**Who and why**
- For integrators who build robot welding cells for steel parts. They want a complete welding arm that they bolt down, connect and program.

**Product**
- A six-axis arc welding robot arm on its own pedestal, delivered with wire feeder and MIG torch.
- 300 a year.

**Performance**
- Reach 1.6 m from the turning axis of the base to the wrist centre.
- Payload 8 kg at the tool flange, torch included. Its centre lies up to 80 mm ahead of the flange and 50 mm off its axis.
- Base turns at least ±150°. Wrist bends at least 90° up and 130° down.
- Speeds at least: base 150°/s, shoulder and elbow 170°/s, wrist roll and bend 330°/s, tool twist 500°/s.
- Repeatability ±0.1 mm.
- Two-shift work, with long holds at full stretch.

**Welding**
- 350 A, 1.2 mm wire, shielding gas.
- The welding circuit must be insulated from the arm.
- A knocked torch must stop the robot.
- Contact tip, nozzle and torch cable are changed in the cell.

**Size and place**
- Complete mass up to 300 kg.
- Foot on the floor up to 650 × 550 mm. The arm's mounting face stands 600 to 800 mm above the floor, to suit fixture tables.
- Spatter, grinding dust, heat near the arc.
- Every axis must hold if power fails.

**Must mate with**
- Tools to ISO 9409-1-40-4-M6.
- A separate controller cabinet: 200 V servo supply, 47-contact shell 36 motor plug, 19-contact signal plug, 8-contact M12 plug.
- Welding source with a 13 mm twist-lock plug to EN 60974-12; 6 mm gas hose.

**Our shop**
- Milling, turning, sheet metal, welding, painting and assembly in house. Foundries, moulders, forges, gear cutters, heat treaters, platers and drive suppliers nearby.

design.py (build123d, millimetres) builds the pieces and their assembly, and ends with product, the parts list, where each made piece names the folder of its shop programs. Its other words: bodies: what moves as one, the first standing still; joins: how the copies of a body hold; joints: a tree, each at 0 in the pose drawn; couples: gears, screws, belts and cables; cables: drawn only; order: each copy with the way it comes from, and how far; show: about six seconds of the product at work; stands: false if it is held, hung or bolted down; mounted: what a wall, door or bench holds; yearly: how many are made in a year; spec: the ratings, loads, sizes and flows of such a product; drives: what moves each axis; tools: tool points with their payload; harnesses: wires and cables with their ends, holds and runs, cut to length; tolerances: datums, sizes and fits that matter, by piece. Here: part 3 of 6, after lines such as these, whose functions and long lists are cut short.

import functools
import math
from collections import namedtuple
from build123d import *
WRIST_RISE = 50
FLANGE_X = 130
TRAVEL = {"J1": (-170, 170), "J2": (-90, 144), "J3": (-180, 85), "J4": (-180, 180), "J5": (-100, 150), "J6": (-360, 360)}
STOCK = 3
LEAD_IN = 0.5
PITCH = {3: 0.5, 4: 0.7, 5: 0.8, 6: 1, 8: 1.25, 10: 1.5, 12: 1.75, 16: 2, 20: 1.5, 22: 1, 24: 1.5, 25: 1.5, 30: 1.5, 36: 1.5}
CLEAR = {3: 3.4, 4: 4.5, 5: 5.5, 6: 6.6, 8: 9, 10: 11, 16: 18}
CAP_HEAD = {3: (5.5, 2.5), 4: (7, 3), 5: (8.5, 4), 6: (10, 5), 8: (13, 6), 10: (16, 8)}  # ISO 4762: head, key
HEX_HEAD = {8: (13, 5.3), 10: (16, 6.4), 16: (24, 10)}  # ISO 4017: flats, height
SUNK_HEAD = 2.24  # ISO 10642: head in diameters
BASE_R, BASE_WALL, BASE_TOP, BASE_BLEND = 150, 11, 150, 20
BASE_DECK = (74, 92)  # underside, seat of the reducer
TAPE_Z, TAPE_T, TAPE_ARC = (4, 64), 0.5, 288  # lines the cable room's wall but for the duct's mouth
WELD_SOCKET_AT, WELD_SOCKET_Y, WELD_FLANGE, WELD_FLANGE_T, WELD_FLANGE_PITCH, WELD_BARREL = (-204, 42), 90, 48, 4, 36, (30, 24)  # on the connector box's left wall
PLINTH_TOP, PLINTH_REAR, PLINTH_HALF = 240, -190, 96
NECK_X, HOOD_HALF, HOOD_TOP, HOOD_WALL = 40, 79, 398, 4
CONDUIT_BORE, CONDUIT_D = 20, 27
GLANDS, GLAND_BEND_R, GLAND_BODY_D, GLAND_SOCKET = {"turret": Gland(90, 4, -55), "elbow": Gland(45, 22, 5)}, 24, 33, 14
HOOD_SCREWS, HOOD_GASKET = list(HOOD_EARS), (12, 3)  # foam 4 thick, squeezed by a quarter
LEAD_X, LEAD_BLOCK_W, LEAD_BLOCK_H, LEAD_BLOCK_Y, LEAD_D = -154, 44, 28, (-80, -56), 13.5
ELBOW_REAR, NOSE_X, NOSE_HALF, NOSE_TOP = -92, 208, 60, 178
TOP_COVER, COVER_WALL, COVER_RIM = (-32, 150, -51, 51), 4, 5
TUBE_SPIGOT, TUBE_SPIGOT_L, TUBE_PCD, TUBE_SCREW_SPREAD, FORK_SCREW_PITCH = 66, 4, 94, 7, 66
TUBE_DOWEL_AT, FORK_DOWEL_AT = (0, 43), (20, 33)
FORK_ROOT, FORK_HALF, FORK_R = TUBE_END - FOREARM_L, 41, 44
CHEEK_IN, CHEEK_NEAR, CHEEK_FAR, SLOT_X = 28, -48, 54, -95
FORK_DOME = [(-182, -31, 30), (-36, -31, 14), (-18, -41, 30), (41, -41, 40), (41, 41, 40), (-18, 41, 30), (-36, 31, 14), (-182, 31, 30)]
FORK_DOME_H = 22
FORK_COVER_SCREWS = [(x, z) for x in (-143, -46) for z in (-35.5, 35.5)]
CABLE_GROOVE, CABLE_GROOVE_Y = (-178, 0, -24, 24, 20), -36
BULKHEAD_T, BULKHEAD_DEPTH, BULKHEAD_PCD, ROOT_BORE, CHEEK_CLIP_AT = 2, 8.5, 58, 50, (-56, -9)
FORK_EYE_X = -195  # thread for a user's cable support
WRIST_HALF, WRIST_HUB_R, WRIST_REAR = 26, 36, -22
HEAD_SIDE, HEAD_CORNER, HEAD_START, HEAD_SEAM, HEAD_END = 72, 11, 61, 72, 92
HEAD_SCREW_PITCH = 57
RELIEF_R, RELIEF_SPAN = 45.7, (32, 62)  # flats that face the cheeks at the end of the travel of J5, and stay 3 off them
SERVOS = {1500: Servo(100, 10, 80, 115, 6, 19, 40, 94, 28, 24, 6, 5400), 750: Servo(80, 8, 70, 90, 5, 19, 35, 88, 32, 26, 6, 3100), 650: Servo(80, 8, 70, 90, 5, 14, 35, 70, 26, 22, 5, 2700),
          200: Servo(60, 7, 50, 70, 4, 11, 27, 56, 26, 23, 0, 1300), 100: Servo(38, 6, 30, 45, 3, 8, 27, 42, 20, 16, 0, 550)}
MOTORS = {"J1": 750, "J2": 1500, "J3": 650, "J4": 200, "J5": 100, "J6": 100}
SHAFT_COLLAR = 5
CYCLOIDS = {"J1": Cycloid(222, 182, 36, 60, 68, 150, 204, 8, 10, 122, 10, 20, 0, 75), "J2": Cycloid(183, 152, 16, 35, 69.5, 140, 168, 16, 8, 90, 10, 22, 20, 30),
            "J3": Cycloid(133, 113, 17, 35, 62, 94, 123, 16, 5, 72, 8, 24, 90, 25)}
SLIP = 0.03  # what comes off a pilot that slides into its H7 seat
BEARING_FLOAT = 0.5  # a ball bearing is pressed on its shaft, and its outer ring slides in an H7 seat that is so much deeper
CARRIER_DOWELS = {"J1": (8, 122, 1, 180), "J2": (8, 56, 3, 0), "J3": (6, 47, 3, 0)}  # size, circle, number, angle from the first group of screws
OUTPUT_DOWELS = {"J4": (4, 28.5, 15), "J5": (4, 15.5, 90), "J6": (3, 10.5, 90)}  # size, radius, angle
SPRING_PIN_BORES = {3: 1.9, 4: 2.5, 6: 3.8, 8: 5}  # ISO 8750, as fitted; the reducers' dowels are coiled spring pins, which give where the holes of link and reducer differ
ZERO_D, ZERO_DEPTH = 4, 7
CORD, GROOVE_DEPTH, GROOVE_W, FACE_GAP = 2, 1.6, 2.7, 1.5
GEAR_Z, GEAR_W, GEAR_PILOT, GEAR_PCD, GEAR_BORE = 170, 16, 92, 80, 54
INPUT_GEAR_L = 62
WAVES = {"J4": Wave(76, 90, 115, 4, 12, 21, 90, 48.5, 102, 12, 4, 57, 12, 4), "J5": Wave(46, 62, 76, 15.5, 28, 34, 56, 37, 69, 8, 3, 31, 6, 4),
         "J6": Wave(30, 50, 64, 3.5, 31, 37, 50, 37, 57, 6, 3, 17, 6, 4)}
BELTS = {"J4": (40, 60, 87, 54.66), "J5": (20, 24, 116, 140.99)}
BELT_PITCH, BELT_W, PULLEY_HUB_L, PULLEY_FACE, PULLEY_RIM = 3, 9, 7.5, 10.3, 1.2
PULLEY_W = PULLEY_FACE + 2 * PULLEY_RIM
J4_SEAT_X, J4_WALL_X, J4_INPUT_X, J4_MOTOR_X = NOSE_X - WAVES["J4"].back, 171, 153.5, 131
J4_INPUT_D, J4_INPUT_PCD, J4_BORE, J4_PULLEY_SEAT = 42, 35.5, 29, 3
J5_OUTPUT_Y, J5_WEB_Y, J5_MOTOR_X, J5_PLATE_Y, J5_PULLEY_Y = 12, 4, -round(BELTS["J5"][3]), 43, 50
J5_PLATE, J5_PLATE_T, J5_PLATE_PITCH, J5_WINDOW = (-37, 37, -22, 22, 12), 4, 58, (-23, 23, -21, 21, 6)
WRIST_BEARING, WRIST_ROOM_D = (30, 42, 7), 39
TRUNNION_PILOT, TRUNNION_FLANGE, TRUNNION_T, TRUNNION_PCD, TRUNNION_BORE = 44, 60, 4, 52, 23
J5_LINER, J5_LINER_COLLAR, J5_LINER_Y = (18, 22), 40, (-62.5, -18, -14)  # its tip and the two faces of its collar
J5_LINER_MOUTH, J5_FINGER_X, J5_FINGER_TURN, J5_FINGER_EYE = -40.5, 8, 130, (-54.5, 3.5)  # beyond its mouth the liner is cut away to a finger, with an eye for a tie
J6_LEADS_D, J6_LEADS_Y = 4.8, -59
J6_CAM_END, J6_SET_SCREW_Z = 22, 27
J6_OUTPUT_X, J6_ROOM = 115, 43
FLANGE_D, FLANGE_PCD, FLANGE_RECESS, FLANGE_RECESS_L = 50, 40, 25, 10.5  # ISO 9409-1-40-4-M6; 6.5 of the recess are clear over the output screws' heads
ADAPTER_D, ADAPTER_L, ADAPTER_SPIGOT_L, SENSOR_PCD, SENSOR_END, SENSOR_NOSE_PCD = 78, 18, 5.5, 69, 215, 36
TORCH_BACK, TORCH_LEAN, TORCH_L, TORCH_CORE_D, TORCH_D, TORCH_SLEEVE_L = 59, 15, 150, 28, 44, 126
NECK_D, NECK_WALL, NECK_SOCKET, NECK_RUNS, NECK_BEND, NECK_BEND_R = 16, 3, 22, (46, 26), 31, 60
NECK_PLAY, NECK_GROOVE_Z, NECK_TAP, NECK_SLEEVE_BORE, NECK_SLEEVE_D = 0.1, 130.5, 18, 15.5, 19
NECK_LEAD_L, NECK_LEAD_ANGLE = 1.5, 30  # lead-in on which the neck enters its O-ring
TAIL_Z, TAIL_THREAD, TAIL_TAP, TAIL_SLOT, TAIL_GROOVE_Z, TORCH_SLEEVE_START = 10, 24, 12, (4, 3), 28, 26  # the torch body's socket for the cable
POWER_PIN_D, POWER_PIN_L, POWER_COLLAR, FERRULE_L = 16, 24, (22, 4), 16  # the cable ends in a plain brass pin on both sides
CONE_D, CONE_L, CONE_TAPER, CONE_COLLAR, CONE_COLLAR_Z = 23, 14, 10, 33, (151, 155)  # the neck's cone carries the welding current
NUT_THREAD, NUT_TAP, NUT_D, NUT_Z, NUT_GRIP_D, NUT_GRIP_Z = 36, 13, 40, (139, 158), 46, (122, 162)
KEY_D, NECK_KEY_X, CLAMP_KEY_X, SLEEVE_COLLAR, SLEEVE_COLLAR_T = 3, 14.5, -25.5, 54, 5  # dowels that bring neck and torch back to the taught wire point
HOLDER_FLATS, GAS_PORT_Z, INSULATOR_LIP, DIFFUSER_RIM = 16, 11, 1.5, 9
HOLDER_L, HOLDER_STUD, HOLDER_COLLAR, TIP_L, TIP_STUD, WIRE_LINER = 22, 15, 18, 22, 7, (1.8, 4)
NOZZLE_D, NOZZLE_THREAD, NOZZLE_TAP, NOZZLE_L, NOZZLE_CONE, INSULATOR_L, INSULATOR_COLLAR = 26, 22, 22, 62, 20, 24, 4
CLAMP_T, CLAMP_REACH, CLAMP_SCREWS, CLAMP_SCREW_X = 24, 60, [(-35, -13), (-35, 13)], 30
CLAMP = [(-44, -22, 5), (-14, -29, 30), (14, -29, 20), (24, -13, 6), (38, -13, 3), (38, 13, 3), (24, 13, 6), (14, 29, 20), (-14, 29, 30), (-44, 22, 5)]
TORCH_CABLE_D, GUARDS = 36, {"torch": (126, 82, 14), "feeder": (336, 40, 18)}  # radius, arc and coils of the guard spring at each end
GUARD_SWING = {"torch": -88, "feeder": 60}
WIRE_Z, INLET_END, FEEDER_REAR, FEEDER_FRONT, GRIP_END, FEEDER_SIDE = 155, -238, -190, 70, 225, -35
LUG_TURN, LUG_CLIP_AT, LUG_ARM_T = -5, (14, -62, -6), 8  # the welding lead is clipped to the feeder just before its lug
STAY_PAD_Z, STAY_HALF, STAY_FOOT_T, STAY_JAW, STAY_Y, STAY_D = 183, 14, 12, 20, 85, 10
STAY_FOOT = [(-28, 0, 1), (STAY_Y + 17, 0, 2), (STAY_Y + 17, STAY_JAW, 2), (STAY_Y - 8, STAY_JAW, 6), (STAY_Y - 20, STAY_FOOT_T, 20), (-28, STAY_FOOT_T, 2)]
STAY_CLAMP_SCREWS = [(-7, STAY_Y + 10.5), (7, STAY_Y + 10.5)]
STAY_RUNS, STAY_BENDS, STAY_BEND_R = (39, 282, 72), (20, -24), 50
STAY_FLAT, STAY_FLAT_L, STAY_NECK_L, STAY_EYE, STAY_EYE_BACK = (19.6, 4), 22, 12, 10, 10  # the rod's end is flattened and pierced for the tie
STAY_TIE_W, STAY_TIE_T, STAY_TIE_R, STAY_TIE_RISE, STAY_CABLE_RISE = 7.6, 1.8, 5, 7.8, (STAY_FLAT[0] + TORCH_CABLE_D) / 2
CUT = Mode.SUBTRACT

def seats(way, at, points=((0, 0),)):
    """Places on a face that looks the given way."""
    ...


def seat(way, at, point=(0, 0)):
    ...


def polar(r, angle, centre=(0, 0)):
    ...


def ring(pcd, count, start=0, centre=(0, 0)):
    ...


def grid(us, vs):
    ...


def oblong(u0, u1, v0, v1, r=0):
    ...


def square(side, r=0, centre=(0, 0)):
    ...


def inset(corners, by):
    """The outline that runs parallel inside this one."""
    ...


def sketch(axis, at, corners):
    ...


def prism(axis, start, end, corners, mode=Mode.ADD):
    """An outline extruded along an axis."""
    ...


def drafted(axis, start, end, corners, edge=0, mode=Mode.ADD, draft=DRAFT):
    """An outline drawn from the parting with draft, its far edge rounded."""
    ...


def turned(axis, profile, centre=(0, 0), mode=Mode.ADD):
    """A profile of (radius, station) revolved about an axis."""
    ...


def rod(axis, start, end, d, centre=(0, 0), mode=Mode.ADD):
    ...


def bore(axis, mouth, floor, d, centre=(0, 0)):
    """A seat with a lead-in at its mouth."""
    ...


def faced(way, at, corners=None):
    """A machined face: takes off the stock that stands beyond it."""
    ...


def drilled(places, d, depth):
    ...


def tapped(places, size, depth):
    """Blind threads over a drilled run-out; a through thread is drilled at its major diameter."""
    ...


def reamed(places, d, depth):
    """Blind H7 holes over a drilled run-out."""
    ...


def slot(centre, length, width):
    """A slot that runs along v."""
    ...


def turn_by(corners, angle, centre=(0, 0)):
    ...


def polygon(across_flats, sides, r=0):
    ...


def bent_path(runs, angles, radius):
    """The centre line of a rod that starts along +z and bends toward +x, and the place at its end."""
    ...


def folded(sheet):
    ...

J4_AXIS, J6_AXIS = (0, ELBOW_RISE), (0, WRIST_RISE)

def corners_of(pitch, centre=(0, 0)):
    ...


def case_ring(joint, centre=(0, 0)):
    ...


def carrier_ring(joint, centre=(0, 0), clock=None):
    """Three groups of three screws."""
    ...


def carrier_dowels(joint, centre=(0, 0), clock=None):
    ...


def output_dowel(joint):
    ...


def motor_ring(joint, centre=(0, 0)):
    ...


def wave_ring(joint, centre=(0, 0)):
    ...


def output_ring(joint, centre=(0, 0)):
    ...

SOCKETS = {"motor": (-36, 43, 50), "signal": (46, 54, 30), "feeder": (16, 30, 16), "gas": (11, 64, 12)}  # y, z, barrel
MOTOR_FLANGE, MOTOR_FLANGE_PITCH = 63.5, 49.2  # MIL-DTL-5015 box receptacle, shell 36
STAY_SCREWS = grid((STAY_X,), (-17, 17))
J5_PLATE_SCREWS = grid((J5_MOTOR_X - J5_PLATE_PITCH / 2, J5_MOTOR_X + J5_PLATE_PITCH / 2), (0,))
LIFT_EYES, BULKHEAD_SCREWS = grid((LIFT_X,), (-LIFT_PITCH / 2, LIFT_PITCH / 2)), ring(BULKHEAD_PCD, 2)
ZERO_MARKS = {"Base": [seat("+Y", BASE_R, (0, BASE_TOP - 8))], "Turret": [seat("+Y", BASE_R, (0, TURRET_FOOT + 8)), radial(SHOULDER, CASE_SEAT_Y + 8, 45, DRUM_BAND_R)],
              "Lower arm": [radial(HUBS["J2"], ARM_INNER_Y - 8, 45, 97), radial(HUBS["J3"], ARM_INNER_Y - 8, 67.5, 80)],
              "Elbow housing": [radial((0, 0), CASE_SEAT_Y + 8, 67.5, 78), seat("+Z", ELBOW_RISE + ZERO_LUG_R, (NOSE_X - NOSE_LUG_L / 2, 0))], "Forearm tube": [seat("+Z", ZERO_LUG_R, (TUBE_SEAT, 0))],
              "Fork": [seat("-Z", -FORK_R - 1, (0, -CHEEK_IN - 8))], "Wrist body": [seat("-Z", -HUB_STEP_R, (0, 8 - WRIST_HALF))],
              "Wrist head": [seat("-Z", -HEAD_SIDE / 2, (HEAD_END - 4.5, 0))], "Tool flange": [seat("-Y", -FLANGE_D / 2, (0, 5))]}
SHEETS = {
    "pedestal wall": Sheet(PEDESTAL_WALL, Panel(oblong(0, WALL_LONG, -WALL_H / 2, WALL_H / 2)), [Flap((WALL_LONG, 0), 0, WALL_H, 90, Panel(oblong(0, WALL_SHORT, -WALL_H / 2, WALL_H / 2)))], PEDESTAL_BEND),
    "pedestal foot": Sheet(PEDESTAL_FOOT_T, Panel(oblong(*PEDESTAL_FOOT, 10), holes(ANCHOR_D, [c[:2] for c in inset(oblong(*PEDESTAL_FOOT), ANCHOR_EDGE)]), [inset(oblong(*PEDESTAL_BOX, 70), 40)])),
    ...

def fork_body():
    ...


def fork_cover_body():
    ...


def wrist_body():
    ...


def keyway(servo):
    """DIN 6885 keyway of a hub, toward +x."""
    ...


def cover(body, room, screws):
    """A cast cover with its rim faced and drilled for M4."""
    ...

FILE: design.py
@functools.cache
def fork_room():
    """The root that holds the J5 motor, and the gap between the cheeks."""
    with BuildPart() as room:
        prism("Y", -33, 32, oblong(-192, SLOT_X - 8, -31, 31, 12))
        rod("X", FORK_ROOT - 10, -180, ROOT_BORE)
        prism("Y", CHEEK_NEAR - 10, 0, oblong(-176, -118, -22, 22, 18))
        prism("Y", 0, CHEEK_FAR + 10, inset(turn_by(oblong(*J5_WINDOW), 0, (J5_MOTOR_X, 0)), 2))
        prism("Z", -FORK_R - 10, FORK_R + 10, [(SLOT_X, -CHEEK_IN, 10), (FORK_R + 10, -CHEEK_IN), (FORK_R + 10, CHEEK_IN), (SLOT_X, CHEEK_IN, 10)])
    return room.part


J5_POCKET = oblong(J5_MOTOR_X - 39.5, J5_MOTOR_X + 39.5, -24, 24, 14)


def make_fork():
    unit = WAVES["J5"]
    with BuildPart() as fork:
        add(fork_body())
        add(fork_room(), mode=CUT)
        faced("-X", FORK_ROOT)
        faced("-Y", CHEEK_NEAR)
        faced("+Y", CHEEK_FAR)
        bore("X", FORK_ROOT, FORK_ROOT + BULKHEAD_DEPTH, TUBE_SPIGOT)
        tapped(seats("-X", FORK_ROOT + BULKHEAD_DEPTH, BULKHEAD_SCREWS), 3, 7)
        reamed([seat("-X", FORK_ROOT, FORK_DOWEL_AT)], 5, 6)
        tapped(seats("+Z", FORK_HALF + 0.5, [(FORK_EYE_X, 0)]), 6, 9)
        tapped(seats("-X", FORK_ROOT, corners_of(FORK_SCREW_PITCH)), 6, 12)
        bore("Y", CHEEK_FAR, J5_OUTPUT_Y + unit.front, unit.flange + 1)
        bore("Y", J5_OUTPUT_Y + unit.front, CHEEK_IN - 1, unit.body)
        drilled(seats("+Y", J5_OUTPUT_Y + unit.front, wave_ring("J5")), 3, 13)
        prism("Y", J5_PLATE_Y, CHEEK_FAR, J5_POCKET, CUT)
        prism("Y", 30, J5_PLATE_Y, turn_by(oblong(*J5_WINDOW), 0, (J5_MOTOR_X, 0)), CUT)
        drilled(seats("+Y", J5_PLATE_Y, J5_PLATE_SCREWS), 4, 12)
        prism("Y", CHEEK_NEAR, CABLE_GROOVE_Y, oblong(*CABLE_GROOVE), CUT)
        rod("Y", CHEEK_NEAR, CABLE_GROOVE_Y, TRUNNION_FLANGE + 2, mode=CUT)
        bore("Y", CABLE_GROOVE_Y, 1 - CHEEK_IN, TRUNNION_PILOT)
        drilled(seats("-Y", CABLE_GROOVE_Y, ring(TRUNNION_PCD, 4, 45)), 3, 9)
        tapped(seats("-Y", CHEEK_NEAR, FORK_COVER_SCREWS) + seats("+Y", CHEEK_FAR, FORK_COVER_SCREWS), 4, 8)
        tapped(seats("-Y", CABLE_GROOVE_Y, [CHEEK_CLIP_AT]), 3, 4.5)
        drilled(ZERO_MARKS["Fork"], ZERO_D, ZERO_DEPTH)
    return fork.part


def fork_cover_room():
    with BuildPart() as room:
        drafted("Z", -STOCK, FORK_DOME_H - COVER_WALL, inset(FORK_DOME, COVER_WALL - 0.2), 4, draft=4)
    return room.part


def make_fork_cover():
    return cover(fork_cover_body(), fork_cover_room(), FORK_COVER_SCREWS)


def make_fork_bulkhead():
    return folded(SHEETS["fork bulkhead"])


def make_j5_motor_plate():
    return folded(SHEETS["J5 motor plate"])


def make_trunnion():
    """Hollow stub that carries the wrist's ball bearing; its pilot shields the bearing's seal from spatter, two threads jack it out, and the J6 wires pass through it."""
    inner, pilot, journal = TRUNNION_BORE / 2, (TRUNNION_PILOT - SLIP) / 2, WRIST_BEARING[0] / 2 + 0.005
    shoulder = -WRIST_HALF - CABLE_GROOVE_Y
    shield, end = shoulder - 0.7, shoulder + WRIST_BEARING[2]
    with BuildPart() as trunnion:
        turned("Z", [(inner + 4, -TRUNNION_T), (TRUNNION_FLANGE / 2, -TRUNNION_T), (TRUNNION_FLANGE / 2, 0), (pilot, 0), (pilot, shield - LEAD_IN), (pilot - LEAD_IN, shield), (journal + 1.5, shield),
                     (journal + 1.5, shoulder), (journal, shoulder), (journal, end - LEAD_IN), (journal - LEAD_IN, end), (inner + 1, end), (inner, end - 1), (inner, 0)])
        drilled(seats("+Z", 0, ring(TRUNNION_PCD, 4, 45)), CLEAR[3], TRUNNION_T)
        drilled(seats("+Z", 0, ring(TRUNNION_PCD, 2, 90)), 3, TRUNNION_T)
    return trunnion.part


def j5_liner_blank():
    (inner, outer), (tip, under, top), collar = (d / 2 for d in J5_LINER), J5_LINER_Y, J5_LINER_COLLAR / 2 + 0.04
    with BuildPart() as blank:
        turned("Z", [(inner, tip), (outer - LEAD_IN, tip), (outer, tip + LEAD_IN), (outer, under), (collar, under), (collar, top - LEAD_IN), (collar - LEAD_IN, top), (inner + 2, top), (inner, top - 2)])
    return blank.part


def make_j5_liner():
    """The wrist's dowel turns it inside the trunnion; the J6 wires are tied to its finger, which winds their coil."""
    outer, (eye_y, eye), (_, under, top), (dowel, dowel_r, dowel_turn) = J5_LINER[1] / 2, J5_FINGER_EYE, J5_LINER_Y, OUTPUT_DOWELS["J5"]
    with BuildPart() as liner:
        add(j5_liner_blank())
        prism("Z", J5_LINER_Y[0], J5_LINER_MOUTH, oblong(-outer - 1, J5_FINGER_X, -outer - 1, outer + 1), CUT)
        drilled([seat("+X", outer, (0, eye_y))], eye, outer - J5_FINGER_X)
        drilled([seat("+Z", top, polar(dowel_r, J5_FINGER_TURN - dowel_turn))], CLEAR[dowel], top - under)
    return liner.part


@functools.cache
def wrist_room():
    with BuildPart() as room:
        prism("X", WRIST_REAR + 4.5, HEAD_SEAM + 12, square(J6_ROOM, 6, J6_AXIS))
        prism("Y", -15, J5_WEB_Y - 2, oblong(WRIST_REAR + 4.5, 8, 0, WRIST_RISE))  # way of the J6 wires
        rod("Y", -WRIST_HALF - 10, J5_WEB_Y - 2, WRIST_ROOM_D - 5)
    return room.part


WRIST_RELIEF = turn_by(oblong(*RELIEF_SPAN, RELIEF_R - 8, RELIEF_R), TRAVEL["J5"][1] - 180)


def make_wrist_body():
    spigot = (WAVES["J6"].flange + 1 - SLIP) / 2
    with BuildPart() as wrist:
        add(wrist_body())
        add(wrist_room(), mode=CUT)
        for side in (-1, 1):
            rod("Y", side * WRIST_HALF, side * 40, 2 * WRIST_HUB_R + 2, mode=CUT)
            prism("Y", side * WRIST_HALF, side * 40, WRIST_RELIEF, CUT)
        turned("X", [(0, HEAD_SEAM + 2), (spigot - LEAD_IN, HEAD_SEAM + 2), (spigot, HEAD_SEAM + 2 - LEAD_IN), (spigot, HEAD_SEAM), (60, HEAD_SEAM), (60, HEAD_END), (0, HEAD_END)], J6_AXIS, CUT)
        bore("Y", WRIST_HALF, J5_OUTPUT_Y, WAVES["J5"].output)
        bore("Y", -WRIST_HALF, WRIST_BEARING[2] + BEARING_FLOAT - WRIST_HALF, WRIST_BEARING[1])
        rod("Y", -WRIST_HALF, J5_WEB_Y, WRIST_ROOM_D, mode=CUT)
        rod("Y", -WRIST_HALF, J5_LINER_Y[2], J5_LINER_COLLAR, mode=CUT)
        drilled(seats("+Y", J5_OUTPUT_Y, output_ring("J5")), CLEAR[4], J5_OUTPUT_Y - J5_WEB_Y)
        tapped(seats("+X", HEAD_SEAM, corners_of(HEAD_SCREW_PITCH, J6_AXIS)), 4, 7)
        drilled(seats("+Y", J5_OUTPUT_Y, output_dowel("J5")), OUTPUT_DOWELS["J5"][0], J5_OUTPUT_Y - J5_WEB_Y)
        drilled(ZERO_MARKS["Wrist body"], ZERO_D, ZERO_DEPTH)
    return wrist.part


def make_wrist_head():
    unit, screws = WAVES["J6"], corners_of(HEAD_SCREW_PITCH)
    floor = J6_OUTPUT_X - unit.front
    with BuildPart() as head:
        prism("X", HEAD_SEAM, HEAD_END, square(HEAD_SIDE, HEAD_CORNER))
        chamfer(head.edges().group_by(Axis.X)[-1], 1.5)
        bore("X", HEAD_SEAM, floor, unit.flange + 1)
        bore("X", floor, HEAD_END, unit.body)
        drilled(seats("-X", floor, wave_ring("J6")), 3, HEAD_END - floor)
        drilled(seats("+X", HEAD_END, screws), CLEAR[4], HEAD_END - HEAD_SEAM)
        drilled(seats("+X", HEAD_END, screws), 7.5, 6)
        drilled(ZERO_MARKS["Wrist head"], ZERO_D, ZERO_DEPTH)
    return head.part


def make_tool_flange():
    """ISO 9409-1-40-4-M6."""
    rim, pilot, face, recess = (FLANGE_D - SLIP) / 2, WAVES["J6"].output / 2, FLANGE_X - J6_OUTPUT_X, FLANGE_RECESS / 2
    with BuildPart() as flange:
        turned("Z", [(4, 0), (pilot, 0), (pilot, LEAD_IN - 3), (pilot + LEAD_IN, -3), (rim, -3), (rim, face - LEAD_IN), (rim - LEAD_IN, face), (recess + LEAD_IN, face), (recess, face - LEAD_IN),
                     (recess, face - FLANGE_RECESS_L), (4, face - FLANGE_RECESS_L)])
        drilled(seats("+Z", face, ring(FLANGE_PCD, 4, 45)), 6, face + 3)
        drilled(seats("+Z", face, [(0, FLANGE_PCD / 2)]), 6, face + 3)
        drilled(seats("+Z", face, output_ring("J6")), CLEAR[WAVES["J6"].output_screw], face)
        drilled(seats("+Z", face, output_dowel("J6")), OUTPUT_DOWELS["J6"][0], face)
        drilled(ZERO_MARKS["Tool flange"], ZERO_D, ZERO_DEPTH)
    return flange.part


# ---------------------------------------------------------------- welding dress

def make_sensor_adapter():
    rim, spigot = ADAPTER_D / 2, (FLANGE_RECESS - SLIP) / 2
    with BuildPart() as adapter:
        turned("Z", [(8, -ADAPTER_SPIGOT_L), (spigot - LEAD_IN, -ADAPTER_SPIGOT_L), (spigot, LEAD_IN - ADAPTER_SPIGOT_L), (spigot, 0), (rim - 8, 0), (rim, 6), (rim, ADAPTER_L), (8, ADAPTER_L)])
        drilled(seats("+Z", ADAPTER_L, ring(FLANGE_PCD, 4, 45)), CLEAR[6], ADAPTER_L)
        drilled(seats("+Z", ADAPTER_L, ring(FLANGE_PCD, 4, 45)), 11, 8)
        drilled(seats("+Z", ADAPTER_L, [(0, FLANGE_PCD / 2)]), 6, ADAPTER_L)
        tapped(seats("+Z", ADAPTER_L, ring(SENSOR_PCD, 4, 45)), 4, 8)
    return adapter.part


def make_torch_bracket():
    return folded(SHEETS["torch bracket"])


def make_torch_clamp():
    with BuildPart() as clamp:
        prism("Z", 0, CLAMP_T, CLAMP)
        bore("Z", CLAMP_T, 0, TORCH_D)
        drilled(seats("+Z", CLAMP_T, CLAMP_SCREWS), 6, CLAMP_T)
        reamed(seats("-Z", 0, [(CLAMP_KEY_X, 0)]), KEY_D, 6)
        drilled(seats("-Y", -13, [(CLAMP_SCREW_X, CLAMP_T / 2)]), 6, 26)
        drilled(seats("-Y", -13, [(CLAMP_SCREW_X, CLAMP_T / 2)]), CLEAR[6], 13)
        prism("Z", 0, CLAMP_T, oblong(0, 50, -1, 1), CUT)
    return clamp.part


def on_cone(z):
    """A corner on the cone by which the neck sits in the torch body."""
    return CONE_D / 2 + (z - TORCH_L) * math.tan(math.radians(CONE_TAPER)), z


def torch_body_blank():
    core, nose, socket, floor = TORCH_CORE_D / 2 + 0.04, NUT_THREAD / 2, (NECK_D + NECK_PLAY) / 2, TORCH_L - NECK_SOCKET - 0.5
    tail, pin, pin_end = TAIL_THREAD / 2, (POWER_PIN_D + NECK_PLAY) / 2, TAIL_Z + POWER_PIN_L + 1
    with BuildPart() as body:
        turned("Z", [(pin + LEAD_IN, TAIL_Z), (tail - 1, TAIL_Z), (tail, TAIL_Z + 1), (tail, TORCH_SLEEVE_START), (core - LEAD_IN, TORCH_SLEEVE_START), (core, TORCH_SLEEVE_START + 1),
                     (core, TORCH_SLEEVE_L), (nose, TORCH_SLEEVE_L), (nose, TORCH_L - 1), (nose - 1, TORCH_L), on_cone(TORCH_L), on_cone(TORCH_L - CONE_L),
                     (socket, TORCH_L - CONE_L - 1), (socket, floor), (5, floor), (5, pin_end), (pin, pin_end), (pin, TAIL_Z + LEAD_IN)])
    return body.part


def make_torch_body():
    """Brass core that takes current, gas and wire from the cable to the neck; a knurl keeps it from turning in its sleeve."""
    with BuildPart() as body:
        add(torch_body_blank())
        rod("Z", NECK_GROOVE_Z, NECK_GROOVE_Z + GROOVE_W, NECK_D + 2 * GROOVE_DEPTH, mode=CUT)
        rod("Z", TAIL_GROOVE_Z, TAIL_GROOVE_Z + GROOVE_W, POWER_PIN_D + 2 * GROOVE_DEPTH, mode=CUT)
        prism("Z", TAIL_Z, TAIL_Z + TAIL_SLOT[1], slot((0, 0), 2 * TAIL_THREAD, TAIL_SLOT[0]), CUT)
        drilled(seats("+Z", TORCH_L, [(NECK_KEY_X, 0)]), KEY_D, 7)
    return body.part


def make_torch_sleeve():
    """Its collar sits on the clamp, with a notch for the clamp's dowel."""
    outer, inner, collar, back = (TORCH_D - SLIP) / 2, TORCH_CORE_D / 2, SLEEVE_COLLAR / 2, TORCH_BACK - SLEEVE_COLLAR_T
    with BuildPart() as sleeve:
        turned("Z", [(inner, TORCH_SLEEVE_START), (outer - 1, TORCH_SLEEVE_START), (outer, TORCH_SLEEVE_START + 1), (outer, back), (collar, back), (collar, TORCH_BACK), (outer, TORCH_BACK),
                     (outer, TORCH_SLEEVE_L - 10), (outer - 4, TORCH_SLEEVE_L), (inner + LEAD_IN, TORCH_SLEEVE_L), (inner, TORCH_SLEEVE_L - LEAD_IN)])
        prism("Z", back, TORCH_BACK, oblong(-collar - 1, CLAMP_KEY_X + 2, -(KEY_D + SLIP) / 2, (KEY_D + SLIP) / 2), CUT)
    return sleeve.part


NECK_NOTCH = turn_by(slot((0, 0), 15, KEY_D + SLIP), 90, (NECK_KEY_X + 5.5, 0))


def make_neck_cone():
    """Silver-soldered to the neck in a jig, with its notch in the plane of the bend."""
    inner, collar, (under, top), tip = NECK_D / 2 + 0.03, CONE_COLLAR / 2, CONE_COLLAR_Z, TORCH_L - CONE_L + 1
    with BuildPart() as cone:
        turned("Z", [(inner, tip), on_cone(tip), on_cone(under), (collar, under), (collar, top), (inner, top)])
        prism("Z", under, top, NECK_NOTCH, CUT)
    return cone.part


def make_neck_nut():
    """Draws the neck's cone into the torch body."""
    major, minor, outer, (mouth, top), floor = NUT_THREAD / 2, (NUT_THREAD - PITCH[NUT_THREAD]) / 2, NUT_D / 2 + 0.04, NUT_Z, CONE_COLLAR_Z[1]
    hole = NECK_SLEEVE_D / 2 + 1
    with BuildPart() as nut:
        turned("Z", [(major, mouth), (outer, mouth), (outer, top), (hole, top), (hole, floor), (minor, floor), (minor, mouth + NUT_TAP), (major, mouth + NUT_TAP)])
    return nut.part


def make_nut_grip():
    """Pressed on the nut's knurl; it laps over the sleeves of body and neck, so that no live metal is bare."""
    inner, outer, hole, (skirt, top) = NUT_D / 2, NUT_GRIP_D / 2, NECK_SLEEVE_D / 2 + 1, NUT_GRIP_Z
    with BuildPart() as grip:
        turned("Z", [(inner + LEAD_IN, skirt), (outer, skirt), (outer, top - 3), (outer - 3, top), (hole, top), (hole, NUT_Z[1]), (inner, NUT_Z[1]), (inner, skirt + LEAD_IN)])
    return grip.part


NECK_PATH, NECK_END = bent_path(NECK_RUNS, (-NECK_BEND,), NECK_BEND_R)
NECK_TIP_R = NECK_D / 2 - NECK_LEAD_L * math.tan(math.radians(NECK_LEAD_ANGLE))
STAY_PATH, STAY_NECK = bent_path((*STAY_RUNS[:-1], STAY_RUNS[-1] - STAY_FLAT_L - STAY_NECK_L), STAY_BENDS, STAY_BEND_R)
STAY_END = STAY_NECK * Pos(0, 0, STAY_NECK_L + STAY_FLAT_L)


def make_torch_neck():
    with BuildPart() as neck:
        with BuildSketch():
            Circle(NECK_D / 2)
            Circle(NECK_D / 2 - NECK_WALL, mode=CUT)
        sweep(path=NECK_PATH)
        turned("Z", [(NECK_TIP_R, 0), (NECK_D / 2 + 1, 0), (NECK_D / 2 + 1, NECK_LEAD_L), (NECK_D / 2, NECK_LEAD_L)], mode=CUT)
        drilled([NECK_END], 12, NECK_TAP)
    return neck.part


def make_tip_holder():
    """Screws into the neck, takes the contact tip and lets the gas into the nozzle; its collar has spanner flats, and clamps the brass lip of the nozzle's insulator."""
    with BuildPart() as holder:
        turned("Z", [(2.5, -HOLDER_STUD), (4.8, -HOLDER_STUD), (6, 1.2 - HOLDER_STUD), (6, -3), (4.7, -3), (4.7, 0), (HOLDER_COLLAR / 2, 0), (HOLDER_COLLAR / 2, 4), (5.5, 8),
                     (5.5, HOLDER_L), (3, HOLDER_L), (3, HOLDER_L - 8), (2.5, HOLDER_L - 8)])
        drilled([seat(side, 6, (0, GAS_PORT_Z)) for side in ("+X", "+Y")], 2, 12)
        faced("+Y", HOLDER_FLATS / 2)
        faced("-Y", -HOLDER_FLATS / 2)
    return holder.part


def make_gas_nozzle():
    """Screws off by hand, to change the contact tip; a step in its bore keeps the diffuser in."""
    major, minor, cone = NOZZLE_THREAD / 2, (NOZZLE_THREAD - PITCH[NOZZLE_THREAD]) / 2, NOZZLE_L - NOZZLE_CONE
    step = INSULATOR_L - INSULATOR_COLLAR + DIFFUSER_RIM + 0.2
    with BuildPart() as nozzle:
        turned("Z", [(major, 0), (NOZZLE_D / 2, 0), (NOZZLE_D / 2, cone), (9.5, NOZZLE_L), (8, NOZZLE_L), (8, NOZZLE_L - 4), (minor - 1, cone), (minor - 1, step), (minor, step), (minor, NOZZLE_TAP), (major, NOZZLE_TAP)])
    return nozzle.part


def make_feeder_bracket():
    return folded(SHEETS["feeder bracket"])


def make_feeder_insulator():
    return folded(SHEETS["feeder insulator"])


def make_insulator_plate():
    return folded(SHEETS["insulator plate"])


def make_stay_foot():
    """A bar whose slit end clamps the stay."""
    middle = STAY_JAW / 2
    with BuildPart() as foot:
        prism("X", -STAY_HALF, STAY_HALF, STAY_FOOT)
        rod("X", -STAY_HALF, STAY_HALF, STAY_D, (STAY_Y, middle), CUT)
        drilled(seats("+Z", STAY_FOOT_T, [(0, y) for _, y in STAY_SCREWS]), CLEAR[6], STAY_FOOT_T)
        drilled(seats("+Z", STAY_JAW, STAY_CLAMP_SCREWS), 5, STAY_JAW)
        drilled(seats("+Z", STAY_JAW, STAY_CLAMP_SCREWS), CLEAR[5], middle)
        prism("X", -STAY_HALF, STAY_HALF, oblong(STAY_Y, STAY_Y + 20, middle - 1, middle + 1), CUT)
    return foot.part


def make_stay_rod():
    width, thickness = STAY_FLAT
    flat = STAY_NECK * sketch("Z", STAY_NECK_L, oblong(-width / 2, width / 2, -thickness / 2, thickness / 2))
    with BuildPart() as stay:
        with BuildSketch():
            Circle(STAY_D / 2)
        sweep(path=STAY_PATH)
        loft([stay.faces().filter_by(GeomType.PLANE).sort_by(Axis.Z)[-1], flat], ruled=True)
        extrude(flat, STAY_FLAT_L, dir=Plane(STAY_END).z_dir)
        drilled([STAY_END * seat("+Y", thickness / 2, (0, -STAY_EYE_BACK))], STAY_EYE, thickness)
    return stay.part



def servo_sockets(watts):
    """Mouths of the power-and-brake socket and of the encoder socket."""
    s = SERVOS[watts]
    if watts == 100:
        return [place * Rot(0, 0, 90) for place in seats("-Z", -s.stator - s.brake - s.encoder, [(-6, 0), (6, 0)])]
    return seats("+X", s.side / 2 + 3, [(side * 10, -s.stator - s.brake / 2) for side in (-1, 1)])


@functools.cache
def make_servo_stator(watts):
    s = SERVOS[watts]
    with BuildPart() as stator:
        prism("Z", -s.flange, 0, square(s.side, s.side / 7))
        prism("Z", -s.stator, -s.flange, polygon(s.side, 8, 3))
        rod("Z", 0, 2.5, s.pilot - SLIP)
        rod("Z", -s.stator, 3, s.shaft + 4.1, mode=CUT)
        rod("Z", 6 - s.stator, -s.flange, s.side / 2 + 1, mode=CUT)
        drilled(seats("+Z", 0, ring(s.pcd, 4, 45)), CLEAR[s.screw], s.flange)
    return stator.part


@functools.cache
def make_servo_rotor(watts):
    """Magnet barrel, brake disc and shaft, with its key or flat."""
    s = SERVOS[watts]
    with BuildPart() as rotor:
        rod("Z", -s.stator - s.brake - 6, SHAFT_COLLAR, s.shaft + 4)
        rod("Z", SHAFT_COLLAR, s.shaft_l, s.shaft - 0.01)
        rod("Z", 6.2 - s.stator, -s.flange - 0.2, s.side / 2)
        rod("Z", -s.stator - 6, -s.stator - 3, s.side * 0.65)
        if s.key:
            prism("X", 0, s.shaft / 2 + s.key / 2 - 0.5, slot((0, (s.shaft_l + SHAFT_COLLAR) / 2), s.shaft_l - 12, s.key - 0.01))
            drilled(seats("+Z", s.shaft_l), s.key, 14)
        else:
            prism("Z", SHAFT_COLLAR + 1, s.shaft_l, oblong(s.shaft / 2 - 0.5, s.shaft, -s.shaft, s.shaft), CUT)
    return rotor.part


@functools.cache
def make_servo_brake(watts):
    s = SERVOS[watts]
    with BuildPart() as brake:
        rod("Z", -s.stator - s.brake, -s.stator, s.side * 0.92)
        if watts > 100:
            prism("X", 0, s.side / 2 + 3, oblong(-20, 18, 2 - s.stator - s.brake, -s.stator - 2, 2))
        rod("Z", -s.stator - s.brake, -s.stator, s.shaft + 5, mode=CUT)
        rod("Z", -s.stator - 6.2, -s.stator - 2.8, s.side * 0.65 + 1, mode=CUT)
    return brake.part


@functools.cache
def make_servo_encoder(watts):
    s = SERVOS[watts]
    front = -s.stator - s.brake
    with BuildPart() as encoder:
        turned("Z", [(0, front), (s.side * 0.38, front), (s.side * 0.38, front - s.encoder, 2), (0, front - s.encoder)])
        drilled(seats("+Z", front), s.shaft + 5, 7)
    return encoder.part


def carrier_profile(unit, play=0):
    """The carrier runs in the case on two angular-contact bearings, with the pin ring between them."""
    r = (unit.carrier - SLIP) / 2 + play
    return [(0, 0), (r - LEAD_IN, 0), (r, LEAD_IN), (r, 26 + play), (r - 5, 26 + play), (r - 5, 46 - play), (r, 46 - play), (r, unit.length), (0, unit.length)]


def make_cycloid_case(joint):
    unit = CYCLOIDS[joint]
    r = (unit.body - SLIP) / 2
    with BuildPart() as case:
        turned("Z", [(0, 8), (r, 8), (r, unit.top), (unit.flange / 2, unit.top), (unit.flange / 2, unit.seat), (r, unit.seat), (r, unit.length - LEAD_IN), (r - LEAD_IN, unit.length), (0, unit.length)])
        turned("Z", carrier_profile(unit, 0.05), mode=CUT)
        turned("Z", oblong(unit.body / 2 - GROOVE_DEPTH, r + 1, unit.seat + 2, unit.seat + 2 + GROOVE_W), mode=CUT)
        drilled(seats("+Z", unit.seat, case_ring(joint)), CLEAR[unit.screw], unit.seat - unit.top)
    return case.part


def make_cycloid_carrier(joint):
    unit = CYCLOIDS[joint]
    with BuildPart() as carrier:
        turned("Z", carrier_profile(unit))
        rod("Z", 0, unit.length, unit.bore + 0.2, mode=CUT)
        drilled(seats("-Z", 0, carrier_ring(joint, clock=0)), unit.carrier_screw, 19)
        drilled(seats("-Z", 0, carrier_dowels(joint, clock=0)), CARRIER_DOWELS[joint][0], 11)
    return carrier.part


def make_centre_pinion():
    """Hollow input of the J1 reducer; its flange carries the centre gear."""
    with BuildPart() as hub:
        rod("Z", -10, 0, GEAR_PILOT - SLIP)
        rod("Z", -40, -10, CYCLOIDS["J1"].bore)
        rod("Z", -40, 0, GEAR_BORE, mode=CUT)
        drilled(seats("+Z", 0, ring(GEAR_PCD, 6)), 5, 8)
    return hub.part


def make_input_gear(joint):
    s = SERVOS[MOTORS[joint]]
    with BuildPart() as gear:
        rod("Z", SHAFT_COLLAR, SHAFT_COLLAR + INPUT_GEAR_L, CYCLOIDS[joint].bore)
        chamfer(gear.edges().group_by(Axis.Z)[-1], 1)
        rod("Z", 0, s.shaft_l + 1, s.shaft, mode=CUT)
        prism("Z", 0, s.shaft_l + 1, keyway(s), CUT)
        rod("Z", 0, 100, CLEAR[s.key], mode=CUT)
    return gear.part


WAVE_INPUT_D = {"J4": 35, "J5": 8, "J6": 18}
J6_SET_SCREWS = [seat(side, top, (0, J6_SET_SCREW_Z)) for side, top in (("+X", 8.5), ("+Y", 9))]  # one on the flat of the shaft, one across it


def output_length(unit):
    return max(unit.nose + 5, 12.5)


def wave_output_profile(unit, play=0):
    """The output turns in the housing on its crossed rollers."""
    r = (unit.output - SLIP) / 2 + play
    return [(0, 0), (r - LEAD_IN, 0), (r, LEAD_IN), (r, unit.nose + 2 - play), (r + 3, unit.nose + 2 - play), (r + 3, output_length(unit) + play), (0, output_length(unit) + play)]


def make_wave_housing(joint):
    unit = WAVES[joint]
    with BuildPart() as housing:
        rod("Z", unit.nose, unit.front, unit.body - SLIP)
        rod("Z", unit.front, unit.back, unit.flange)
        rod("Z", unit.front, unit.length, unit.rear - SLIP)
        turned("Z", wave_output_profile(unit, 0.05), mode=CUT)
        rod("Z", output_length(unit) - 0.5, unit.length - 8, unit.output * 0.9 + 0.2, mode=CUT)
        rod("Z", 0, unit.length, WAVE_INPUT_D[joint] + 0.1, mode=CUT)
        drilled(seats("+Z", unit.back, wave_ring(joint)), CLEAR[unit.screw], unit.back - unit.front)
        if joint == "J6":
            drilled(seats("+Z", unit.length), SERVOS[100].pilot, 3)
            drilled(seats("+Z", unit.length), unit.output * 0.9 + 0.2, 9)  # the wave generator comes in on its motor
            drilled(seats("+Z", unit.length, motor_ring(joint)), 3, 7)
    return housing.part


def make_wave_output(joint):
    unit = WAVES[joint]
    with BuildPart() as output:
        turned("Z", wave_output_profile(unit))
        drilled(seats("-Z", 0, output_ring(joint)), unit.output_screw, 9)
        drilled(seats("-Z", 0, [(u, -v) for u, v in output_dowel(joint)]), OUTPUT_DOWELS[joint][0], 7)
        if joint == "J4":
            rod("Z", 0, unit.length, J4_BORE + 1, mode=CUT)
        elif joint == "J6":
            rod("Z", unit.length - SERVOS[100].shaft_l - 1, unit.length, SERVOS[100].shaft + 2, mode=CUT)
    return output.part


def make_wave_generator(joint):
    unit = WAVES[joint]
    start = output_length(unit) + 0.2
    with BuildPart() as generator:
        rod("Z", start, J6_CAM_END if joint == "J6" else unit.length - 8.1, unit.output * 0.9)
        if joint == "J4":
            end = NOSE_X - J4_INPUT_X
            rod("Z", start, end, WAVE_INPUT_D[joint])
            rod("Z", unit.length + 0.2, end, J4_INPUT_D - SLIP)
            rod("Z", 0, end, J4_BORE, mode=CUT)
            drilled(seats("+Z", end, ring(J4_INPUT_PCD, 6)), 3, 5.2)
        elif joint == "J5":
            end = unit.length + 21
            rod("Z", start, end, WAVE_INPUT_D[joint] - 0.01)
            prism("Z", unit.length + 0.5, end, oblong(3.5, 8, -8, 8), CUT)
        else:
            rod("Z", start, unit.length - SHAFT_COLLAR, WAVE_INPUT_D[joint])
            drilled([place * Pos(0, 0, 1) for place in J6_SET_SCREWS], 4, 7)
            bore("Z", unit.length - SHAFT_COLLAR, start, SERVOS[100].shaft)
    return generator.part


def pulley_radius(teeth):
    return teeth * BELT_PITCH / (2 * math.pi)


@functools.cache
def make_pulley(teeth, shaft, flanged=False):
    """HTD 3M pulley about the belt's middle: with a hub and set screw, or bored for the J4 input."""
    tip, half = pulley_radius(teeth) - 0.38, PULLEY_W / 2
    groove = [(tip - 0.04, -1), (tip - 1.28, -0.6), (tip - 1.28, 0.6), (tip - 0.04, 1)]
    with BuildPart() as pulley:
        prism("Z", -half, half, [p for k in range(teeth) for p in turn_by(groove, 360 * k / teeth)])
        for side in (-1, 1) * flanged:
            rod("Z", side * PULLEY_FACE / 2, side * half, 2 * tip + 4)
        if shaft == J4_BORE:
            drilled(seats("+Z", half), J4_INPUT_D, J4_PULLEY_SEAT)
            drilled(seats("+Z", half, ring(J4_INPUT_PCD, 6)), CLEAR[3], PULLEY_W)
        else:
            rod("Z", -half - PULLEY_HUB_L, -half, shaft + 9)
            drilled(seats("+X", shaft / 2 + 5, [(0, -half - PULLEY_HUB_L / 2)]), 4, 7)
        rod("Z", -20, 20, shaft, mode=CUT)
    return pulley.part


def band(small, large, span, inner, outer, width):
    """A closed strap round a small circle at the origin and a large one on +x."""
    lean = 90 + math.degrees(math.asin((large - small) / span))
    with BuildPart() as belt:
        for grow, mode in ((outer, Mode.ADD), (inner, CUT)):
            with BuildSketch():
                with BuildLine():
                    first = CenterArc((0, 0), small + grow, lean, 360 - 2 * lean)
                    second = CenterArc((span, 0), large + grow, -lean, 2 * lean)
                    Line(first @ 1, second @ 0)
                    Line(second @ 1, first @ 0)
                make_face()
            extrude(amount=width / 2, both=True, mode=mode)
    return belt.part


def make_belt(joint):
    *teeth, _, span = BELTS[joint]
    return band(*map(pulley_radius, teeth), span, -0.38, 0.8, BELT_W)

def make_bearing_ring(size, outer):
    """One ring of a thin-section ball bearing; the inner one carries the balls."""
    d, big, width = size
    middle, gap = (d + big) / 4, (big - d) / 12
    with BuildPart() as race:
        turned("Z", oblong(*((middle + gap, big / 2) if outer else (d / 2, middle - gap)), 0, width, 0.5))
        with Locations((0, 0, width / 2)):
            Torus(middle, 1.6 * gap + 0.03 * outer, mode=CUT if outer else Mode.ADD)
    return race.part


def make_shaft_seal(size):
    d, big, width = size
    with BuildPart() as seal:
        turned("Z", [(d / 2 + 1.5, 0), (big / 2, 0), (big / 2, width), (big / 2 - 2, width), (big / 2 - 2, 2), (d / 2 + 3, 2), (d / 2 + 2.5, width - 1), (d / 2, width - 1), (d / 2, width - 2.5)])
    return seal.part


@functools.cache
def make_o_ring(inner):
    with BuildPart() as cord:
        Torus((inner + CORD) / 2, CORD / 2)
    return cord.part


# ---------------------------------------------------------------- standard parts and fittings

@functools.cache
def make_screw(standard, size, length):
    with BuildPart() as screw:
        turned("Z", [(0, 0), (size / 2, 0), (size / 2, 0.4 - length), (size / 2 - 0.4, -length), (0, -length)])
        if standard == "ISO4762":
            head, key = CAP_HEAD[size]
            turned("Z", [(0, 0), (head / 2, 0), (head / 2, 0.9 * size), (head / 2 - 0.1 * size, size), (0, size)])
            prism("Z", 0.45 * size, size, polygon(key, 6), CUT)
        elif standard == "ISO7380":
            turned("Z", [(0, 0), (0.95 * size, 0), (0.95 * size, 0.55 * size, 0.5 * size), (0, 0.55 * size)])
            prism("Z", 0.2 * size, size, polygon(0.63 * size, 6), CUT)
        elif standard == "ISO10642":
            turned("Z", [(0, 0), (SUNK_HEAD * size / 2, 0), (0, -SUNK_HEAD * size / 2)])
            prism("Z", -0.44 * size, 0, polygon(0.63 * size, 6), CUT)
        elif standard == "ISO4017":
            prism("Z", 0, HEX_HEAD[size][1], polygon(HEX_HEAD[size][0], 6, 1))
        else:
            prism("Z", -length / 2, 0, polygon(size / 2, 6), CUT)
    return screw.part


@functools.cache
def make_washer(inner, outer, thickness):
    with BuildPart() as washer:
        turned("Z", oblong(inner / 2, outer / 2, 0, thickness))
    return washer.part


@functools.cache
def make_nut(size, across_flats, height):
    with BuildPart() as nut:
        prism("Z", 0, height, polygon(across_flats, 6))
        rod("Z", 0, height, size, mode=CUT)
    return nut.part


@functools.cache
def make_pin(d, length, coiled=False):
    with BuildPart() as pin:
        rod("Z", 0, length, d)
        chamfer(pin.edges().filter_by(GeomType.CIRCLE), d / 10)
        if coiled:
            rod("Z", 0, length, SPRING_PIN_BORES[d], mode=CUT)
    return pin.part


@functools.cache
def make_buffer(d, height):
    with BuildPart() as buffer:
        turned("Z", [(0, -12), (4, -12), (4, 0), (d / 2, 0), (d / 2, height, 2), (d / 5, height), (d / 5, height - 4), (0, height - 4)])
    return buffer.part


@functools.cache
def make_gland(thread, body, height, hole):
    with BuildPart() as gland:
        turned("Z", [(thread / 2 - 3, -7), (thread / 2, -7), (thread / 2, 0), (body / 2, 0), (body / 2, height, 2), (hole / 2, height), (hole / 2, 2), (thread / 2 - 3, 2)])
    return gland.part


def gland_way(link):
    return bent_path((GLANDS[link].leg, 1), (GLANDS[link].angle,), GLAND_BEND_R)


def make_conduit_gland(link):
    """Its thread swivels in the body, and the conduit in its socket."""
    path, mouth = gland_way(link)
    hole, body, socket = 9.5, GLAND_BODY_D / 2, CONDUIT_D / 2 + 0.2
    with BuildPart() as collar:
        turned("Z", [(hole, 0), (body, 0), (body, GLAND_SOCKET, 2), (socket, GLAND_SOCKET), (socket, 2), (hole, 2)])
    with BuildPart() as gland:
        with BuildSketch():
            Circle(14)
            Circle(hole, mode=CUT)
        sweep(path=path)
        turned("Z", [(hole, -7), (12.5, -7), (12.5, 0), (body, 0), (body, 3), (hole, 3)])
        add(mouth * collar.part)
    return gland.part


LEAD_CLIP, WIRE_CLIP = (LEAD_D, (-14, 9.5), 5), (J6_LEADS_D, (-7.5, 3.75), 3)  # bore, its centre, screw


@functools.cache
def make_p_clip(d, centre, screw):
    """About its screw; the lead runs along y."""
    half = screw + 1
    with BuildPart() as clip:
        rod("Y", -half, half, 2 * centre[1] - 0.2, centre)
        prism("Z", 0, 1.6, [(centre[0], -half), (half, -half, screw), (half, half, screw), (centre[0], half)])
        rod("Y", -half, half, d, centre, CUT)
        drilled(seats("+Z", 2), CLEAR[screw], 2)
    return clip.part


@functools.cache
def make_socket(d):
    """Round panel socket, flange on the plate, threaded barrel behind."""
    with BuildPart() as socket:
        turned("Z", [(0, -14), (d / 2, -14), (d / 2, 0), (d / 2 + 3, 0), (d / 2 + 3, 3), (d / 2, 3), (d / 2, 18), (d / 2 - 3, 18), (d / 2 - 3, 6), (0, 6)])
    return socket.part


def make_motor_socket():
    """Box receptacle with a square flange."""
    barrel = SOCKETS["motor"][2] / 2
    with BuildPart() as socket:
        turned("Z", [(0, -14), (barrel, -14), (barrel, 0), (28.5, 0), (28.5, 22), (barrel, 22), (barrel, 6), (0, 6)])
        prism("Z", 0, 3, square(MOTOR_FLANGE, 6))
        drilled(seats("+Z", 3, corners_of(MOTOR_FLANGE_PITCH)), CLEAR[4], 3)
    return socket.part


def make_welding_socket():
    """Takes a 13 mm twist-lock plug to EN 60974-12; the flange's screws bear the twist, and the lead's lug is bolted on behind."""
    barrel, back = WELD_BARREL[0] / 2, -WELD_BARREL[1]
    with BuildPart() as socket:
        turned("Z", [(0, back), (11, back), (11, back + 2), (barrel, back + 2), (barrel, 0), (19, 0), (19, 28, 2), (0, 28)])
        prism("Z", 0, WELD_FLANGE_T, square(WELD_FLANGE, 6))
        drilled(seats("+Z", 28), 13, 26)
        prism("Z", 12, 28, oblong(-2.5, 2.5, 0, 9), CUT)
        drilled(seats("+Z", WELD_FLANGE_T, corners_of(WELD_FLANGE_PITCH)), CLEAR[4], WELD_FLANGE_T)
        drilled(seats("-Z", back), 10, 20)
    return socket.part


def make_slide_tape():
    """Keeps the welding lead's loop off the cast wall."""
    wall = [(BASE_R - BASE_WALL + 2 * (BASE_DECK[0] + 2 - z) / (BASE_DECK[0] + 2 + STOCK), z) for z in TAPE_Z]
    with BuildPart() as tape:
        revolve(Rot(0, 0, -TAPE_ARC / 2) * sketch("Y", 0, wall + [(r - TAPE_T, z) for r, z in wall[::-1]]), Axis.Z, TAPE_ARC)
    return tape.part


def make_grease_nipple():
    with BuildPart() as nipple:
        turned("Z", [(0, -5.5), (5, -5.5), (5, 3), (2.4, 6), (2.4, 8), (3.25, 9.5, 1), (2, 12.5), (0, 12.5)])
        prism("Z", 0, 3, polygon(11, 6))
    return nipple.part


def make_hood_gasket():
    """Foam tape on the turret's neck, round the hood's open front."""
    width, thickness = HOOD_GASKET
    arch = [(-HOOD_HALF, PLINTH_TOP - width), (HOOD_HALF, PLINTH_TOP - width), (HOOD_HALF - 3, HOOD_TOP, 6), (3 - HOOD_HALF, HOOD_TOP, 6)]
    with BuildPart() as gasket:
        prism("X", NECK_X - thickness, NECK_X, arch)
        prism("X", NECK_X - thickness, NECK_X, inset(arch, width), CUT)
        faced("-Z", PLINTH_TOP)
    return gasket.part


def make_lamp_bezel():
    with BuildPart() as bezel:
        turned("Z", [(0, -22), (11, -22), (11, 0), (16.5, 0), (16.5, 6, 2), (12, 6), (12, 2), (0, 2)])
    return bezel.part


def make_lamp_lens():
    with BuildPart() as lens:
        turned("Z", [(0, 2), (12, 2), (12, 15, 9), (0, 15)])
    return lens.part


# ---------------------------------------------------------------- bought welding equipment

def make_shock_sensor():
    end = SENSOR_END - FLANGE_X - ADAPTER_L
    with BuildPart() as sensor:
        turned("Z", [(0, -3), (8 - SLIP / 2, -3), (8 - SLIP / 2, 0), (ADAPTER_D / 2, 0), (ADAPTER_D / 2, 5, 1), (30, 5), (30, 44), (32, 44), (32, 52, 2), (24, 52), (24, 58), (27, 58), (27, end, 1), (0, end)])
        drilled(seats("+Z", 5, ring(SENSOR_PCD, 4, 45)), CLEAR[4], 5)
        drilled(seats("+Z", end, ring(SENSOR_NOSE_PCD, 4, 45)), 5, 9)
        for pin in ring(SENSOR_NOSE_PCD, 2, 90):
            rod("Z", end, end + 4, 4 - SLIP, pin)
        rod("Y", 25, 36, 9, (0, 14))
    return sensor.part


def make_contact_tip():
    with BuildPart() as tip:
        turned("Z", [(0.65, 2 - TIP_STUD), (1.2, -TIP_STUD), (3, -TIP_STUD), (3, 0), (4, 0), (4, TIP_L - 8), (2.5, TIP_L), (0.65, TIP_L)])
    return tip.part


def make_nozzle_insulator():
    inner, outer, collar, lip = (NECK_D + NECK_PLAY) / 2, NOZZLE_THREAD / 2, INSULATOR_COLLAR, INSULATOR_L - INSULATOR_LIP
    with BuildPart() as bush:
        turned("Z", [(inner + LEAD_IN, 0), (NOZZLE_D / 2, 0), (NOZZLE_D / 2, collar), (outer - 0.7, collar), (outer - 0.7, collar + 2), (outer, collar + 2),
                     (outer, INSULATOR_L - 1), (outer - 0.7, INSULATOR_L), (6.1, INSULATOR_L), (6.1, lip), (inner, lip), (inner, LEAD_IN)])
    return bush.part


def make_gas_diffuser():
    """Spreads the gas, and keeps spatter from bridging tip holder and nozzle."""
    skirt = HOLDER_COLLAR / 2 + 0.15
    with BuildPart() as diffuser:
        turned("Z", [(skirt, 0), (skirt + 1.2, 0), (skirt + 1.2, DIFFUSER_RIM), (7.5, DIFFUSER_RIM), (7.5, HOLDER_L), (5.7, HOLDER_L), (5.7, 14), (6.3, 14), (6.3, 7.5), (skirt, 4.2)])
        drilled([seat(side, 8, (0, GAS_PORT_Z)) for side in ("+X", "+Y")], 2.5, 16)
    return diffuser.part


def bent_hose(inner, outer, runs):
    with BuildPart() as hose:
        with BuildSketch():
            Circle(outer / 2)
            Circle(inner / 2, mode=CUT)
        sweep(path=bent_path(runs, (-NECK_BEND,), NECK_BEND_R)[0])
    return hose.part


def make_wire_liner():
    """Leads the welding wire from the cable to the contact tip; the gas flows round it."""
    return bent_hose(*WIRE_LINER, (TORCH_L - NECK_SOCKET + NECK_RUNS[0], NECK_RUNS[1] + INSULATOR_LIP + HOLDER_L - TIP_STUD))


def make_neck_sleeve():
    return bent_hose(NECK_SLEEVE_BORE, NECK_SLEEVE_D, (TORCH_L - NECK_SOCKET + NECK_RUNS[0] - CONE_COLLAR_Z[1], NECK_RUNS[1] + INSULATOR_LIP - INSULATOR_L))


def guard_place(side, share):
    """A section of the torch cable inside a guard spring, looking away from its end."""
    radius, arc, _ = GUARDS[side]
    return Rot(180, 0, 0) * Pos(radius, 0, 0) * Rot(0, arc * share, 0) * Pos(-radius, 0, 0)


def make_cable_end(side):
    """At the feeder it is crimped into its grip. At the torch its pin has a collar, whose dogs take the cable's twist into the torch body's slot."""
    radius, arc, _ = GUARDS[side]
    with BuildPart() as end:
        with BuildSketch():
            Circle(TORCH_CABLE_D / 2 + 1)
        revolve(axis=Axis((radius, 0, 0), (0, -1, 0)), revolution_arc=arc)
        tip, pin = TAIL_Z + POWER_PIN_L if side == "torch" else FERRULE_L, POWER_PIN_D / 2
        turned("Z", [(0, 0), (pin, 0), (pin, tip - 2), (pin - 0.8, tip), (0, tip)])
        if side == "torch":
            rod("Z", TAIL_Z - POWER_COLLAR[1], TAIL_Z, POWER_COLLAR[0])
            prism("Z", TAIL_Z, TAIL_Z + TAIL_SLOT[1] - 0.3, turn_by(slot((0, 0), POWER_COLLAR[0] - 0.2, TAIL_SLOT[0] - NECK_PLAY), -GUARD_SWING[side]))
        rod("Z", 0, tip, 8, mode=CUT)
    return end.part


def make_union_nut():
    """Captive on the cable's pin, in a fluted insulating cap; it draws the pin's collar onto the torch body."""
    major, hole, seat_z, mouth = TAIL_THREAD / 2, POWER_PIN_D / 2 + 0.2, TAIL_Z - POWER_COLLAR[1], TORCH_SLEEVE_START - 1
    minor, run_out = major - PITCH[TAIL_THREAD] / 2, TAIL_Z + TAIL_TAP - 1
    with BuildPart() as nut:
        turned("Z", [(hole, 1), (TORCH_D / 2 + 1, 1, 3), (TORCH_D / 2 + 1, mouth, 1), (major + 0.5, mouth), (major + 0.5, run_out), (major, run_out), (major, TAIL_Z - 1), (minor, TAIL_Z - 1),
                     (minor, seat_z), (hole, seat_z)])
        drilled(seats("+Z", mouth - 5, ring(TORCH_D + 7, 12)), 8, mouth)
    return nut.part


def make_guard_spring(side):
    steps = 8 * GUARDS[side][2]
    coil = Edge.make_spline([(guard_place(side, 0.03 + 0.94 * k / steps) * Pos(*polar(TORCH_CABLE_D / 2 + 3.6, 45 * k))).position for k in range(steps + 1)])
    with BuildPart() as spring:
        with BuildSketch(Plane(coil @ 0, z_dir=coil % 0)):
            Circle(2.5)
        sweep(path=coil, is_frenet=True)
    return spring.part


def make_stay_tie():
    """Cable tie through the stay's eye and round the torch cable, with its head on top."""
    span = STAY_CABLE_RISE - STAY_TIE_RISE
    loop, top = band(STAY_TIE_R, TORCH_CABLE_D / 2, span, 0, STAY_TIE_T, STAY_TIE_W), span + TORCH_CABLE_D / 2
    with BuildPart() as tie:
        add(loop)
        prism("X", top + 0.5, top + 9, square(12, 2))
    return tie.part


def make_torch_cable_grip():
    """The cable's connector on the feeder, with the inlet of its gas hose; its pin is pushed into the feeder's clamp."""
    pin, tip = (POWER_PIN_D - SLIP) / 2, FEEDER_FRONT - POWER_PIN_L
    with BuildPart() as grip:
        turned("X", [(0, tip), (pin - 1, tip), (pin, tip + 1), (pin, FEEDER_FRONT), (17, FEEDER_FRONT, 2), (17, 105, 5), (22, 112, 5), (22, 165, 40), (19, GRIP_END, 2), (0, GRIP_END)], (0, WIRE_Z))
        prism("Y", -11, 11, [(108, WIRE_Z + 10), (152, WIRE_Z + 10), (148, WIRE_Z + 36, 5), (122, WIRE_Z + 36, 8)])
        drilled(seats("+X", GRIP_END, [(0, WIRE_Z)]), POWER_PIN_D, FERRULE_L)
    return grip.part


STRAIGHTENER_ROLLS = [(-150, WIRE_Z - 11), (-128, WIRE_Z + 11), (-106, WIRE_Z - 11)]
FEEDER_HEADS = seats("+Z", 188, grid((-72, -32, -12), (0,))) + seats("+Z", WIRE_Z + 24, grid((-160, -96), (3,))) + seats("-Y", -2, grid((-90,), (WIRE_Z + 4, WIRE_Z + 16)))
FEEDER_MOTOR_AT, FEEDER_STUD_AT, FEEDER_STUD_Z, VALVE_SCREWS = (0, 74), (63, 62), WIRE_Z + 32, [(0, 127), (16, 127)]
LUG = Pos(*FEEDER_STUD_AT, FEEDER_STUD_Z) * Rot(0, 0, LUG_TURN)
VALVE_INLET, VALVE_OUTLET = (52, 47, 128.5), (58, 114)
